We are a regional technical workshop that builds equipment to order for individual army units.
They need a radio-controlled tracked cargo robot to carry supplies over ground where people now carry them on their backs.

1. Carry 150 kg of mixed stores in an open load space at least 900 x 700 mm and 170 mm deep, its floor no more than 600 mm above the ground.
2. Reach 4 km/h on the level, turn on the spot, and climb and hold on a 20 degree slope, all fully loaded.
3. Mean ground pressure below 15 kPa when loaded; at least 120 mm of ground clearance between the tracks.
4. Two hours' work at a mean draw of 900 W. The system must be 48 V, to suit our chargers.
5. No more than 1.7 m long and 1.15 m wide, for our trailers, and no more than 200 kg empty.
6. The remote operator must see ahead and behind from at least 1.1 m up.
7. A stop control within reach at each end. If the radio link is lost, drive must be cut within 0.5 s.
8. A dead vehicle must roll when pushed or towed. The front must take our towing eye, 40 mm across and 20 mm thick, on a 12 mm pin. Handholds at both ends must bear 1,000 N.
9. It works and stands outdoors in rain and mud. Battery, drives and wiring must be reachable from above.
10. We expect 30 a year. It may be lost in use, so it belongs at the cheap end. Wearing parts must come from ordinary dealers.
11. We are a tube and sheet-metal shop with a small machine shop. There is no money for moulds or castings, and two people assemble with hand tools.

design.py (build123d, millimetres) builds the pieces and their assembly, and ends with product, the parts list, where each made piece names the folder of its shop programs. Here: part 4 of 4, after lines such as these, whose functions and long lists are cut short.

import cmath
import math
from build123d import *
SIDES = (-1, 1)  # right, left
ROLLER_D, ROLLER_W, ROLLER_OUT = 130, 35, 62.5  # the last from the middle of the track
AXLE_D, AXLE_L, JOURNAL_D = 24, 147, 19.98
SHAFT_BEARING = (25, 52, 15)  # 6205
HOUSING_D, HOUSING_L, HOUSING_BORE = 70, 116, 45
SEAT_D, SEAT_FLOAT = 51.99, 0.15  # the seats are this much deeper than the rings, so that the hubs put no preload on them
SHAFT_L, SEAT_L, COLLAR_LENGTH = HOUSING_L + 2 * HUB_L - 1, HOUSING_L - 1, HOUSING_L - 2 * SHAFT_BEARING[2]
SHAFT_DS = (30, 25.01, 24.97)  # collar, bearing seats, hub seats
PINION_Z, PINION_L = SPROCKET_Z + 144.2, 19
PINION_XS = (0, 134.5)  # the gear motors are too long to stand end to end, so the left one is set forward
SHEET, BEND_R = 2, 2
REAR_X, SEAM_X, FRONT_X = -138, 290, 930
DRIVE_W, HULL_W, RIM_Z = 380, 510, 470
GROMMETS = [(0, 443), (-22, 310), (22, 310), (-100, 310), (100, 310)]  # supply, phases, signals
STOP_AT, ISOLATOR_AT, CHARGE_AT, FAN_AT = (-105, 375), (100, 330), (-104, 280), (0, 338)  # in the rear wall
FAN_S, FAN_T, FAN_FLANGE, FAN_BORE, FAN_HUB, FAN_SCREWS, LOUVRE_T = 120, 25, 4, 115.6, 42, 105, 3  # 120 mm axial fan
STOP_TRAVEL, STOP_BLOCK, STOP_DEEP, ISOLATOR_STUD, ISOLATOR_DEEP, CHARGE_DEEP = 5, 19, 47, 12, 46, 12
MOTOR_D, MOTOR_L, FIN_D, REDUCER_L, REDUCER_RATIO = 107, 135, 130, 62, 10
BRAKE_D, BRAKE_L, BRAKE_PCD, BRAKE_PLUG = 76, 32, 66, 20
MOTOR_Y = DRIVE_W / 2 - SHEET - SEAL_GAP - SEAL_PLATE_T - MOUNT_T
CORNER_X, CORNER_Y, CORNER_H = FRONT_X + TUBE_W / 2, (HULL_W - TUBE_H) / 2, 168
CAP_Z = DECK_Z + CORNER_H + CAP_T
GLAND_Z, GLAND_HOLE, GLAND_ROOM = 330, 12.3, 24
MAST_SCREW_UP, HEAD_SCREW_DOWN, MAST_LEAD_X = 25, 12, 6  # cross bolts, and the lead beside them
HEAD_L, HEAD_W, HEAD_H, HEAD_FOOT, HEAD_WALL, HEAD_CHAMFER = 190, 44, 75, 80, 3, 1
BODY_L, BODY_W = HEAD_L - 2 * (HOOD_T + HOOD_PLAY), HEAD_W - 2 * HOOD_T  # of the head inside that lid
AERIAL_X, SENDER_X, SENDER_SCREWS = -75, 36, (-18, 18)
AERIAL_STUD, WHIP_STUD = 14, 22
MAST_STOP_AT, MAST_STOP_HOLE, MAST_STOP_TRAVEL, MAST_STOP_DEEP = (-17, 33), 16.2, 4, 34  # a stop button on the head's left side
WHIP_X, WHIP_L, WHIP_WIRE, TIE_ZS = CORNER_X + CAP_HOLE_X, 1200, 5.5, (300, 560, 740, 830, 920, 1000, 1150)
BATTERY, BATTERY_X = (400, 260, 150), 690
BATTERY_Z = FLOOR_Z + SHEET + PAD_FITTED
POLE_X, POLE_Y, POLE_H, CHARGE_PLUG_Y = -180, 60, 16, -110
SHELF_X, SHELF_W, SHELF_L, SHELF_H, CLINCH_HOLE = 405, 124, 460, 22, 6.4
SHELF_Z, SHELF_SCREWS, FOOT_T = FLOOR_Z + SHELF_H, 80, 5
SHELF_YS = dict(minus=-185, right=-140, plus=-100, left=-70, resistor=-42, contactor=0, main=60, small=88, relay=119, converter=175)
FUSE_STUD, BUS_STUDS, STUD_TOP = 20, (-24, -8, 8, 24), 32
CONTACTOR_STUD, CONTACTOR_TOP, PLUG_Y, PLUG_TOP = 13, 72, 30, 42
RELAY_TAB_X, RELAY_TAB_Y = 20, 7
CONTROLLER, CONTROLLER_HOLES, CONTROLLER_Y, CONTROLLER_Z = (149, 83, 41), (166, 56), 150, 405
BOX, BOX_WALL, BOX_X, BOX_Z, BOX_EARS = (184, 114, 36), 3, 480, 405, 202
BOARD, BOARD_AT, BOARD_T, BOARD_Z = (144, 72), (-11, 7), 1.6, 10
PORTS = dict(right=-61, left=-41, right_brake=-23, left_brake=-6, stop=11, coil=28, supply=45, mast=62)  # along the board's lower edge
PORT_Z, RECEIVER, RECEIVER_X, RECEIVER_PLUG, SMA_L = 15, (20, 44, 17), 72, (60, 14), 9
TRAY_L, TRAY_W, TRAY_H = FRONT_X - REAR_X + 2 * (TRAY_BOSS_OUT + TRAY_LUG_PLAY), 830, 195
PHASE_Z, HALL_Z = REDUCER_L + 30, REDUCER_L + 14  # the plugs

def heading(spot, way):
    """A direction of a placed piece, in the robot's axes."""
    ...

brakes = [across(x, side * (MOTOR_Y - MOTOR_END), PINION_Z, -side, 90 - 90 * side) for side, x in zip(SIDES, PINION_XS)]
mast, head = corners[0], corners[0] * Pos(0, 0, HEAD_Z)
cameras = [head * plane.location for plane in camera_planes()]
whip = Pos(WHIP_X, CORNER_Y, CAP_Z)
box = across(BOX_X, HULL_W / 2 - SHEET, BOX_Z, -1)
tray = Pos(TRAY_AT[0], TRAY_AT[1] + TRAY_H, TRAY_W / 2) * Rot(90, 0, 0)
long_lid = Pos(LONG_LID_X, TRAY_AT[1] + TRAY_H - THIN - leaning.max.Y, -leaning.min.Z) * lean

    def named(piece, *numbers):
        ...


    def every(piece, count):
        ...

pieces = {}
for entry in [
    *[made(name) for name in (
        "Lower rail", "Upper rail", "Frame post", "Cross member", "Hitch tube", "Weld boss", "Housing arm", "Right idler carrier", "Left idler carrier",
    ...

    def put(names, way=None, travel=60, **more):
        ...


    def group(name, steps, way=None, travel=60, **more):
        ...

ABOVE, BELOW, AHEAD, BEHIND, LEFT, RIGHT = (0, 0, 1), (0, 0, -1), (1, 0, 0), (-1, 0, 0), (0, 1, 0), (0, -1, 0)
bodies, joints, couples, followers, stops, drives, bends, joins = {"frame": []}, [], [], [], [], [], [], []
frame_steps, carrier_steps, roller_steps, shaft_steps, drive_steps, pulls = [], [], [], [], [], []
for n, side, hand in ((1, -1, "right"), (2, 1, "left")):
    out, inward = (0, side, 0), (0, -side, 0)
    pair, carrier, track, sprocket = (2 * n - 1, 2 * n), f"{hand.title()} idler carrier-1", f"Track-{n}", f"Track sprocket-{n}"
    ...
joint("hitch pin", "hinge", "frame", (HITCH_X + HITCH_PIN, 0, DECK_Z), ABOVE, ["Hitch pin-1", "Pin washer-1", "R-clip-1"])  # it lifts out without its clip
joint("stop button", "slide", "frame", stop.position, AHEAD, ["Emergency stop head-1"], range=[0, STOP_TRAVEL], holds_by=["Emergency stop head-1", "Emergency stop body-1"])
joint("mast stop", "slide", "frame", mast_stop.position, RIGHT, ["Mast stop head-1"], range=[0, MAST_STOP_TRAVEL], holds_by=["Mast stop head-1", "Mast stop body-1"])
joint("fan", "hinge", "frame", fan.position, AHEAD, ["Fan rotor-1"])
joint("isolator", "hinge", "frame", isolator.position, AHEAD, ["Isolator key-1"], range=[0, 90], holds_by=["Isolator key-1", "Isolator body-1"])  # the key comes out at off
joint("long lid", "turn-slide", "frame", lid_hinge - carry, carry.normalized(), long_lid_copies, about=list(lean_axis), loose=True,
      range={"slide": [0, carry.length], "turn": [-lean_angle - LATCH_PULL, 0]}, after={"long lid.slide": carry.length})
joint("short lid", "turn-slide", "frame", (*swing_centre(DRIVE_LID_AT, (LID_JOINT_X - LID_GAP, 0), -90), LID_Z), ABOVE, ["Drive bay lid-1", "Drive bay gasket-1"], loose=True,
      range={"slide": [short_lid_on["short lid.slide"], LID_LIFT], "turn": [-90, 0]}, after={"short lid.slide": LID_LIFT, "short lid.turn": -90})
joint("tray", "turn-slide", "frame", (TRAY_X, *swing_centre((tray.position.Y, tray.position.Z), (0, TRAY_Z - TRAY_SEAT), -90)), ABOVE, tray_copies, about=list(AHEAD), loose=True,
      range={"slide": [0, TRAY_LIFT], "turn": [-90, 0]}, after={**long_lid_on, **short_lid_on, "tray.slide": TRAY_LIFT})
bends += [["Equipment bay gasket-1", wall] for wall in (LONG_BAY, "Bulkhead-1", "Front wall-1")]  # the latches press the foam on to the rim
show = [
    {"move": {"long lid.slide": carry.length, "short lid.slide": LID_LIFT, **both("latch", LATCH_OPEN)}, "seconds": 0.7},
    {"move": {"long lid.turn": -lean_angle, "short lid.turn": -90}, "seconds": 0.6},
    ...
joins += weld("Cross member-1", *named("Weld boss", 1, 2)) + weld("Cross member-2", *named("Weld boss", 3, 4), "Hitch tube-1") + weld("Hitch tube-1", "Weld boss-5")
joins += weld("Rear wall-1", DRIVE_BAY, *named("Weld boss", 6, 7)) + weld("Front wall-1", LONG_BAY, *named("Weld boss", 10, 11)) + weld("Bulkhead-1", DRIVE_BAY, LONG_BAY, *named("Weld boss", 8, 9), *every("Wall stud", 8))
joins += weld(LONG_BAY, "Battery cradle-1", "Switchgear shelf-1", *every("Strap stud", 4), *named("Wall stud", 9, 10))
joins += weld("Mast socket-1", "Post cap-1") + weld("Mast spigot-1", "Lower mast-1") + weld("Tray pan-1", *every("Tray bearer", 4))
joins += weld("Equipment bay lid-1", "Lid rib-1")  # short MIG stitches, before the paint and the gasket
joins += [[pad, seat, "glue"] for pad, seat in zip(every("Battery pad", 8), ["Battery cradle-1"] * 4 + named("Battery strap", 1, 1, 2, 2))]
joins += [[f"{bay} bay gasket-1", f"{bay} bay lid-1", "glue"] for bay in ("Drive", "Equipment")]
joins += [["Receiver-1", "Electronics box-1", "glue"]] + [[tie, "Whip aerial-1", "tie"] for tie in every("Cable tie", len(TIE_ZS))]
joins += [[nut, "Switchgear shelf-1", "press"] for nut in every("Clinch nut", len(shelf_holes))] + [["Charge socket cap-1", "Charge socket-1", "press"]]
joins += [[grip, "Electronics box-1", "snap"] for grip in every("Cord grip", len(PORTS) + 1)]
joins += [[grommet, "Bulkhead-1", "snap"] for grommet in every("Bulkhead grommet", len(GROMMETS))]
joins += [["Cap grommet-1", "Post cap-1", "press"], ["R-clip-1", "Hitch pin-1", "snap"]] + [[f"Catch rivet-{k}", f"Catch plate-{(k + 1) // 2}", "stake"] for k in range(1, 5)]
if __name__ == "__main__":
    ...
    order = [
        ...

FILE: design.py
        # Tray and lids
        *group("tray", [
            put("Tray pan-1"), put(every("Tray end", 2), RIGHT, 220), put(every("Tray rib", 4), RIGHT, 220), put(every("Long rim", 2), RIGHT), put(every("Short rim", 2), RIGHT),
            put(every("Tray bearer", 4), LEFT), put(named("End tray lug", 1, 2) + named("Lashing eye", 3, 4), BEHIND), put(named("End tray lug", 3, 4) + every("Middle tray lug", 2) + every("Lashing eye", 2), AHEAD),
            put(every("Lid buffer", 4), LEFT, 20)], ABOVE),
        *group("short lid", [put("Drive bay lid-1"), put("Drive bay gasket-1", BELOW)], ABOVE),
        *group("long lid", [
            put("Equipment bay lid-1"), put("Lid rib-1", heading(long_lid, BELOW)), put("Equipment bay gasket-1", heading(long_lid, BELOW)),
            *[step for n, way in ((1, RIGHT), (2, LEFT)) for step in (put(f"Catch plate-{n}", heading(long_lid, way)), put(named("Catch rivet", 2 * n - 1, 2 * n), heading(long_lid, way), 10))],
        ], RIGHT, 250),
    ]

    def lead(d, colour, *corners):
        """A cable from terminal to terminal; it rounds each corner with 3.2 diameters of radius."""
        corners = [Vector(corner) for corner in corners]
        ways = [(b - a).normalized() for a, b in zip(corners, corners[1:])]
        points = [(corners[0], ways[0])]
        for corner, before, after in zip(corners[1:], ways, ways[1:]):
            reach = 3.2 * d * math.tan(math.radians(before.get_angle(after)) / 2)
            points += [(corner - before * reach, before), (corner + after * reach, after)]
        points.append((corners[-1], ways[-1]))
        return {"d": d, "finish": f"{colour} rubber", "through": [["frame", list(at), list(way)] for at, way in points]}

    def rising(terminal, z):
        return [terminal, (terminal[0], terminal[1], z)]

    def falling(terminal, z):
        return rising(terminal, z)[::-1]

    def stud(name, x, top=STUD_TOP, y=0):
        return (SHELF_X + x, SHELF_YS[name] + y, SHELF_Z + top)

    def tab(column, row):
        return stud("relay", column * RELAY_TAB_X, PLUG_TOP, row * RELAY_TAB_Y)

    def in_head(*points):
        return [(head * Pos(*at)).position for at in points]

    def port(name, z):
        return rising((BOX_X + BOARD_AT[0] + PORTS[name], wall_lane, BOX_Z + BOARD_AT[1] - BOARD[1] / 2), z)

    def outlet(side, x, z, y):
        return [(x, side * y, z), (x, side * (CONTROLLER_Y - CONTROLLER[0] / 2 - 4), z)]

    def through(grommet, y, z, *xs):
        return [(SEAM_X + x, GROMMETS[grommet][0] + y, GROMMETS[grommet][1] + z) for x in xs]

    wall_lane, pole_x, pole_z = HULL_W / 2 - SHEET - PORT_Z, BATTERY_X + POLE_X, BATTERY_Z + BATTERY[2] + POLE_H
    isolator_studs = [(REAR_X + SHEET + ISOLATOR_DEEP, ISOLATOR_AT[0] + side * ISOLATOR_STUD, ISOLATOR_AT[1]) for side in SIDES]
    brake_plugs = [tuple((brake * Pos(0, -BRAKE_D / 2 - 5, BRAKE_PLUG)).position) for brake in brakes]
    stop_x, coax_x, sender_z = REAR_X + STOP_DEEP - 8, BOX_X + RECEIVER_X, HEAD_H - 14
    supply_z, far, near = GROMMETS[0][1], SEAM_X + 34, SEAM_X + 20  # the last two: rows of the controllers' outlets

    # 48 V, 80 A: battery, main fuse, isolator key, contactor, plus bar; back by the minus bar. 16 mm2.
    # 48 V, 40 A for each track: plus bar, drive fuse, controller; back to the minus bar. 6 mm2.
    # Precharge, 48 V, 2.5 A for 0.3 s: converter fuse, first pole of the precharge relay, 22 ohm, the contactor's load stud.
    # The converter fuse feeds both of that relay's common tabs, and the converter's plus lead is looped on from the second.
    # 12 V, 10 A: converter, fed through its 5 A fuse from ahead of the contactor; two cores to the mixer board, and two of 0.75 mm2 to the fan (0.3 A).
    # 5 V, 0.5 A: regulator on the mixer board, for its controller, the watchdog and the receiver.
    # Each motor: three phases of 6 mm2, sleeved together, from its controller; Hall sensors and thermistor by six cores to the same controller.
    # Each controller: throttle, reverse, brake, temperature and link voltage by six cores to the mixer board; its enable lead from the precharge relay's second pole.
    # Each brake: 12 V, 1.25 A from a MOSFET on the mixer board; it closes without current.
    # Contactor coil, 12 V, 0.5 A, and precharge relay, 0.13 A: three cores from the mixer board, which closes the contactor once both controllers are charged; two leads go on from the contactor's plug to the relay's coil.
    # Stop chain: the rear button and the board's relay lie in series with contactor, precharge relay and brakes, so a stop both cuts and disables the controllers.
    # That relay's coil is fed through the mast's button, and a hardware watchdog drops it 0.2 s after the radio's data or the processor's heartbeat ends.
    # Mast: four cores from the mixer board: 12 V, ground and the choice of camera to the video sender, which feeds both cameras and the rod aerial, and the button's return.
    # Receiver: 5 V and serial data from the mixer board; coax to the whip.
    # Charging: 54.6 V, 8 A from the socket to the battery's management board, through the pack's 10 A fuse and blocking diode, so the socket is dead without a charger.
    # Leads end in crimped ring lugs under the units' own nuts and boots, or in keyed plugs, and are tied into looms; these aren't drawn
    cables = [
        lead(8, "red", (pole_x - 4, POLE_Y, pole_z - 5), *falling(stud("main", FUSE_STUD), pole_z - 5)),
        lead(8, "red", *rising(stud("main", -FUSE_STUD), 345), *through(0, 5, 0, 75, -45), (190, isolator_studs[1][1], supply_z), (30, isolator_studs[1][1], supply_z), (-10, *isolator_studs[1][1:]), isolator_studs[1]),
        lead(8, "red", isolator_studs[0], (45, *isolator_studs[0][1:]), (15, isolator_studs[0][1], RIM_Z - 8), (180, isolator_studs[0][1], supply_z), *through(0, -5, 0, -50, 60), *falling(stud("contactor", -CONTACTOR_STUD, CONTACTOR_TOP), supply_z)),
        lead(8, "red", *rising(stud("contactor", CONTACTOR_STUD, CONTACTOR_TOP), 360), *falling(stud("plus", BUS_STUDS[3]), 360)),
        lead(8, "black", (pole_x - 4, -POLE_Y, pole_z - 5), (455, -POLE_Y, pole_z - 5), *falling(stud("minus", BUS_STUDS[3]), 380)),
        lead(5, "red", *rising(stud("plus", BUS_STUDS[2]), 305), *falling(stud("right", FUSE_STUD), 305)),
        lead(5, "red", *rising(stud("plus", BUS_STUDS[1]), 305), *falling(stud("left", FUSE_STUD), 305)),
        lead(5, "red", *rising(stud("right", -FUSE_STUD), 380), (365, -45, 405), *outlet(-1, far, 405, 38)),
        lead(5, "red", *rising(stud("left", -FUSE_STUD), 345), (362, 30, 375), (362, 38, 405), *outlet(1, far, 405, 38)),
        lead(5, "black", *rising(stud("minus", BUS_STUDS[0]), 418), (365, -38, 418), *outlet(-1, far, 418, 38)),
        lead(5, "black", *rising(stud("minus", BUS_STUDS[1]), 430), (410, 38, 418), *outlet(1, far, 418, 38)),
        lead(3, "red", stud("contactor", -CONTACTOR_STUD - 4, CONTACTOR_TOP - 4), stud("contactor", -42, CONTACTOR_TOP - 4), stud("small", -42, CONTACTOR_TOP - 4), *falling(stud("small", -FUSE_STUD), SHELF_Z + CONTACTOR_TOP - 4)),
        lead(3, "red", *rising(stud("small", FUSE_STUD), 310), *falling(tab(1, -1), 310)),
        lead(3, "red", stud("small", FUSE_STUD + 3, STUD_TOP - 3), stud("small", 44, STUD_TOP - 3), stud("relay", 44, PLUG_TOP - 4, RELAY_TAB_Y), stud("relay", RELAY_TAB_X + 4, PLUG_TOP - 4, RELAY_TAB_Y)),
        lead(3, "red", *rising(tab(1, 1), 310), *falling(stud("converter", 8, PLUG_TOP, -PLUG_Y), 310)),
        lead(3, "red", *rising(tab(0, -1), 328), (SHELF_X, -20, 328), *falling(stud("resistor", -FUSE_STUD), 328)),
        lead(3, "red", *rising(stud("resistor", FUSE_STUD), SHELF_Z + CONTACTOR_TOP - 4), stud("contactor", CONTACTOR_STUD, CONTACTOR_TOP - 4, -4)),
        lead(3, "red", *rising(tab(-1, -1), 434), (345, 28, 434), *outlet(1, near, 422, 28)),
        lead(3, "red", outlet(1, near - 6, 422, 0)[1], outlet(-1, near - 6, 422, 0)[1]),
        lead(3, "black", stud("contactor", -6, PLUG_TOP - 4, PLUG_Y), stud("contactor", -34, PLUG_TOP - 4, PLUG_Y), (371, 100, 308), (371, 126, 308), *falling(tab(0, 1), 308)),
        lead(3, "black", stud("contactor", -6, PLUG_TOP - 10, PLUG_Y), stud("contactor", -46, PLUG_TOP - 10, PLUG_Y), stud("relay", -46, PLUG_TOP - 4, RELAY_TAB_Y), stud("relay", -RELAY_TAB_X - 4, PLUG_TOP - 4, RELAY_TAB_Y)),
        lead(3, "black", *rising(stud("converter", -10, PLUG_TOP, PLUG_Y), 306), (358, 205, 306), *through(3, 4, -4, 68, -30), (235, -85, 290), (-60, -85, 290), (-85, 0, 280), (REAR_X + SHEET + FAN_T, 0, 280)),
        lead(3, "black", *rising(stud("minus", BUS_STUDS[2]), 335), (445, -160, 335), (445, 125, 335), *falling(stud("converter", -8, PLUG_TOP, -PLUG_Y), 335)),
        lead(5, "black", *port("supply", 325), (BOX_X + BOARD_AT[0] + PORTS["supply"], 200, 325), *falling(stud("converter", 0, PLUG_TOP, PLUG_Y), 325)),
        lead(5, "black", *port("coil", 315), (475, 150, 315), (475, PLUG_Y, 315), *falling(stud("contactor", 0, PLUG_TOP, PLUG_Y), 315)),
        lead(5, "grey", *port("right", 325), (343, wall_lane, 325), (343, 150, 350), (343, -14, 350), (343, -14, 411), *outlet(-1, near, 411, 14)),
        lead(5, "grey", *port("left", 318), (350, wall_lane, 318), (350, 150, 340), (350, 14, 340), (350, 14, 411), *outlet(1, near, 411, 14)),
        lead(5, "black", *port("right_brake", 311), (328, wall_lane, 311), *through(4, 4, 4, 38, -30), (230, 104, 280), *falling(brake_plugs[0], 280)),
        lead(5, "black", *port("left_brake", 305), (334, wall_lane, 305), *through(4, -4, -4, 44, -30), (230, 96, 270), *falling(brake_plugs[1], 270)),
        lead(5, "yellow", *port("stop", 299), (322, wall_lane, 299), *through(4, 4, -4, 32, -30), (235, 112, 260), (stop_x, -80, 260), (stop_x, -80, 300), *falling((stop_x, STOP_AT[0] + 5, STOP_AT[1] - STOP_BLOCK), 330)),
        lead(5, "black", (REAR_X + CHARGE_DEEP, *CHARGE_AT), (235, *CHARGE_AT), *through(3, -4, -4, -30, 62), (352, CHARGE_PLUG_Y, 445), *falling((pole_x, CHARGE_PLUG_Y, pole_z), 445)),
        *[lead(10, "orange", (x + FIN_D / 2 - 4, side * (MOTOR_Y - PHASE_Z), PINION_Z), (225, side * (MOTOR_Y - PHASE_Z), PINION_Z), *through(k, 0, 0, -40, 34), *outlet(side, far, 392, abs(GROMMETS[k][0])))
          for side, x, k in zip(SIDES, PINION_XS, (1, 2))],
        *[lead(5, "grey", (x + FIN_D / 2 - 4, side * (MOTOR_Y - HALL_Z), PINION_Z), (225, side * (MOTOR_Y - HALL_Z), PINION_Z), *through(k, -side * 4, 4, -30, 20), (near, side * 45, 345), *outlet(side, near, 392, 45))
          for side, x, k in zip(SIDES, PINION_XS, (3, 4))],
        lead(5, "black", *port("mast", 280), (478, wall_lane, 280), (478, -CORNER_Y, 280), (560, -CORNER_Y, GLAND_Z), (WHIP_X, -CORNER_Y, GLAND_Z), (WHIP_X, -CORNER_Y, CAP_Z + 20), (CORNER_X + MAST_LEAD_X, -CORNER_Y, CAP_Z + 80),
             *in_head((MAST_LEAD_X, 0, 15), (16, 0, 45), (16, 0, sender_z))),
        *[lead(2, "yellow", *in_head((x, -11, sender_z), (x, -11, z), (4, -13, z), (MAST_STOP_AT[0] + 6, BODY_W / 2 - MAST_STOP_DEEP + 1, z))) for x, z in ((18, 40), (25, 26))],
        lead(2, "black", *in_head((21, -6, sender_z), (21, -6, 52), (-60, 0, 56)), (cameras[0] * Pos(0, 0, -HEAD_WALL - 12)).position),
        lead(2, "black", *in_head((53, 0, sender_z), (53, 0, 42)), (cameras[1] * Pos(0, 0, -HEAD_WALL - 12)).position),
        lead(2, "black", *in_head((21, 8, sender_z), (21, 8, 52), (-40, 8, 52), (-55, 0, 64), (AERIAL_X + 4, 0, 64))),
        lead(3, "black", *[(box * Pos(x, BOARD_AT[1] + RECEIVER_PLUG[1], z)).position for x, z in ((RECEIVER_X, 20), (RECEIVER_X, 31), (BOARD_AT[0] + RECEIVER_PLUG[0], 31), (BOARD_AT[0] + RECEIVER_PLUG[0], BOARD_Z + BOARD_T))]),
        lead(5, "black", *rising((coax_x, wall_lane, BOX_Z + BOARD_AT[1] - RECEIVER[1] / 2 - SMA_L), 320), (640, wall_lane, 320), (720, CORNER_Y, GLAND_Z), *falling((WHIP_X, CORNER_Y, CAP_Z - WHIP_STUD), GLAND_Z)),
        lead(3, "black", *[(whip * Pos(-x, 0, z)).position for x, z in ((11, 12), (23, 12), (20, 200), (WHIP_WIRE, 280), (WHIP_WIRE, WHIP_L - 20))]),  # the wire that is tied along the whip
    ]
    product = {
        "name": "Tracked cargo robot",
        "yearly": 30,
        "pieces": pieces,
        "bodies": bodies,
        "joins": joins,
        "joints": joints,
        "stops": stops,
        "couples": couples,
        "followers": followers,
        "bends": bends,
        "drives": drives,
        "rolls": {"along": list(AHEAD), "wheels": [["right sprocket", "Track sprocket-1"], ["left sprocket", "Track sprocket-2"]]},
        # In use the payload lies in the tray, whose six lugs the tray bolts clamp to the bosses in the walls; lids and gaskets bear none of it
        "tools": [{"on": "Tray pan-1", "at": list((tray * Pos(0, 0, TRAY_H / 2)).position), "payload_kg": 150}],
        "carries": [{"on": named("Weld boss", *range(6, 12)), "newtons": 1750}],  # tray and payload
        "tolerances": {  # bearing seats: k6 on the shaft, K7 in the housing, and a slip fit on the axles
            "Sprocket shaft": {"features": [{"at": [0, SHAFT_DS[1] / 2, side * (SEAT_L - SHAFT_BEARING[2]) / 2], "size": [-0.007, 0.007]} for side in SIDES]},
            "Bearing housing": {"features": [{"at": [0, SEAT_D / 2, side * (HOUSING_L - SHAFT_BEARING[2]) / 2], "size": "JS7"} for side in SIDES]},
            "Axle": {"features": [{"at": [0, JOURNAL_D / 2, side * ROLLER_OUT], "size": "js7"} for side in SIDES]},
        },
        "cables": cables + pulls,
        "order": order,
        "show": show,
        "spec": {"grams": 178000, "volts": 48, "watts": 900, "run_hours": 2, "use": "vehicle, outdoor"},
    }
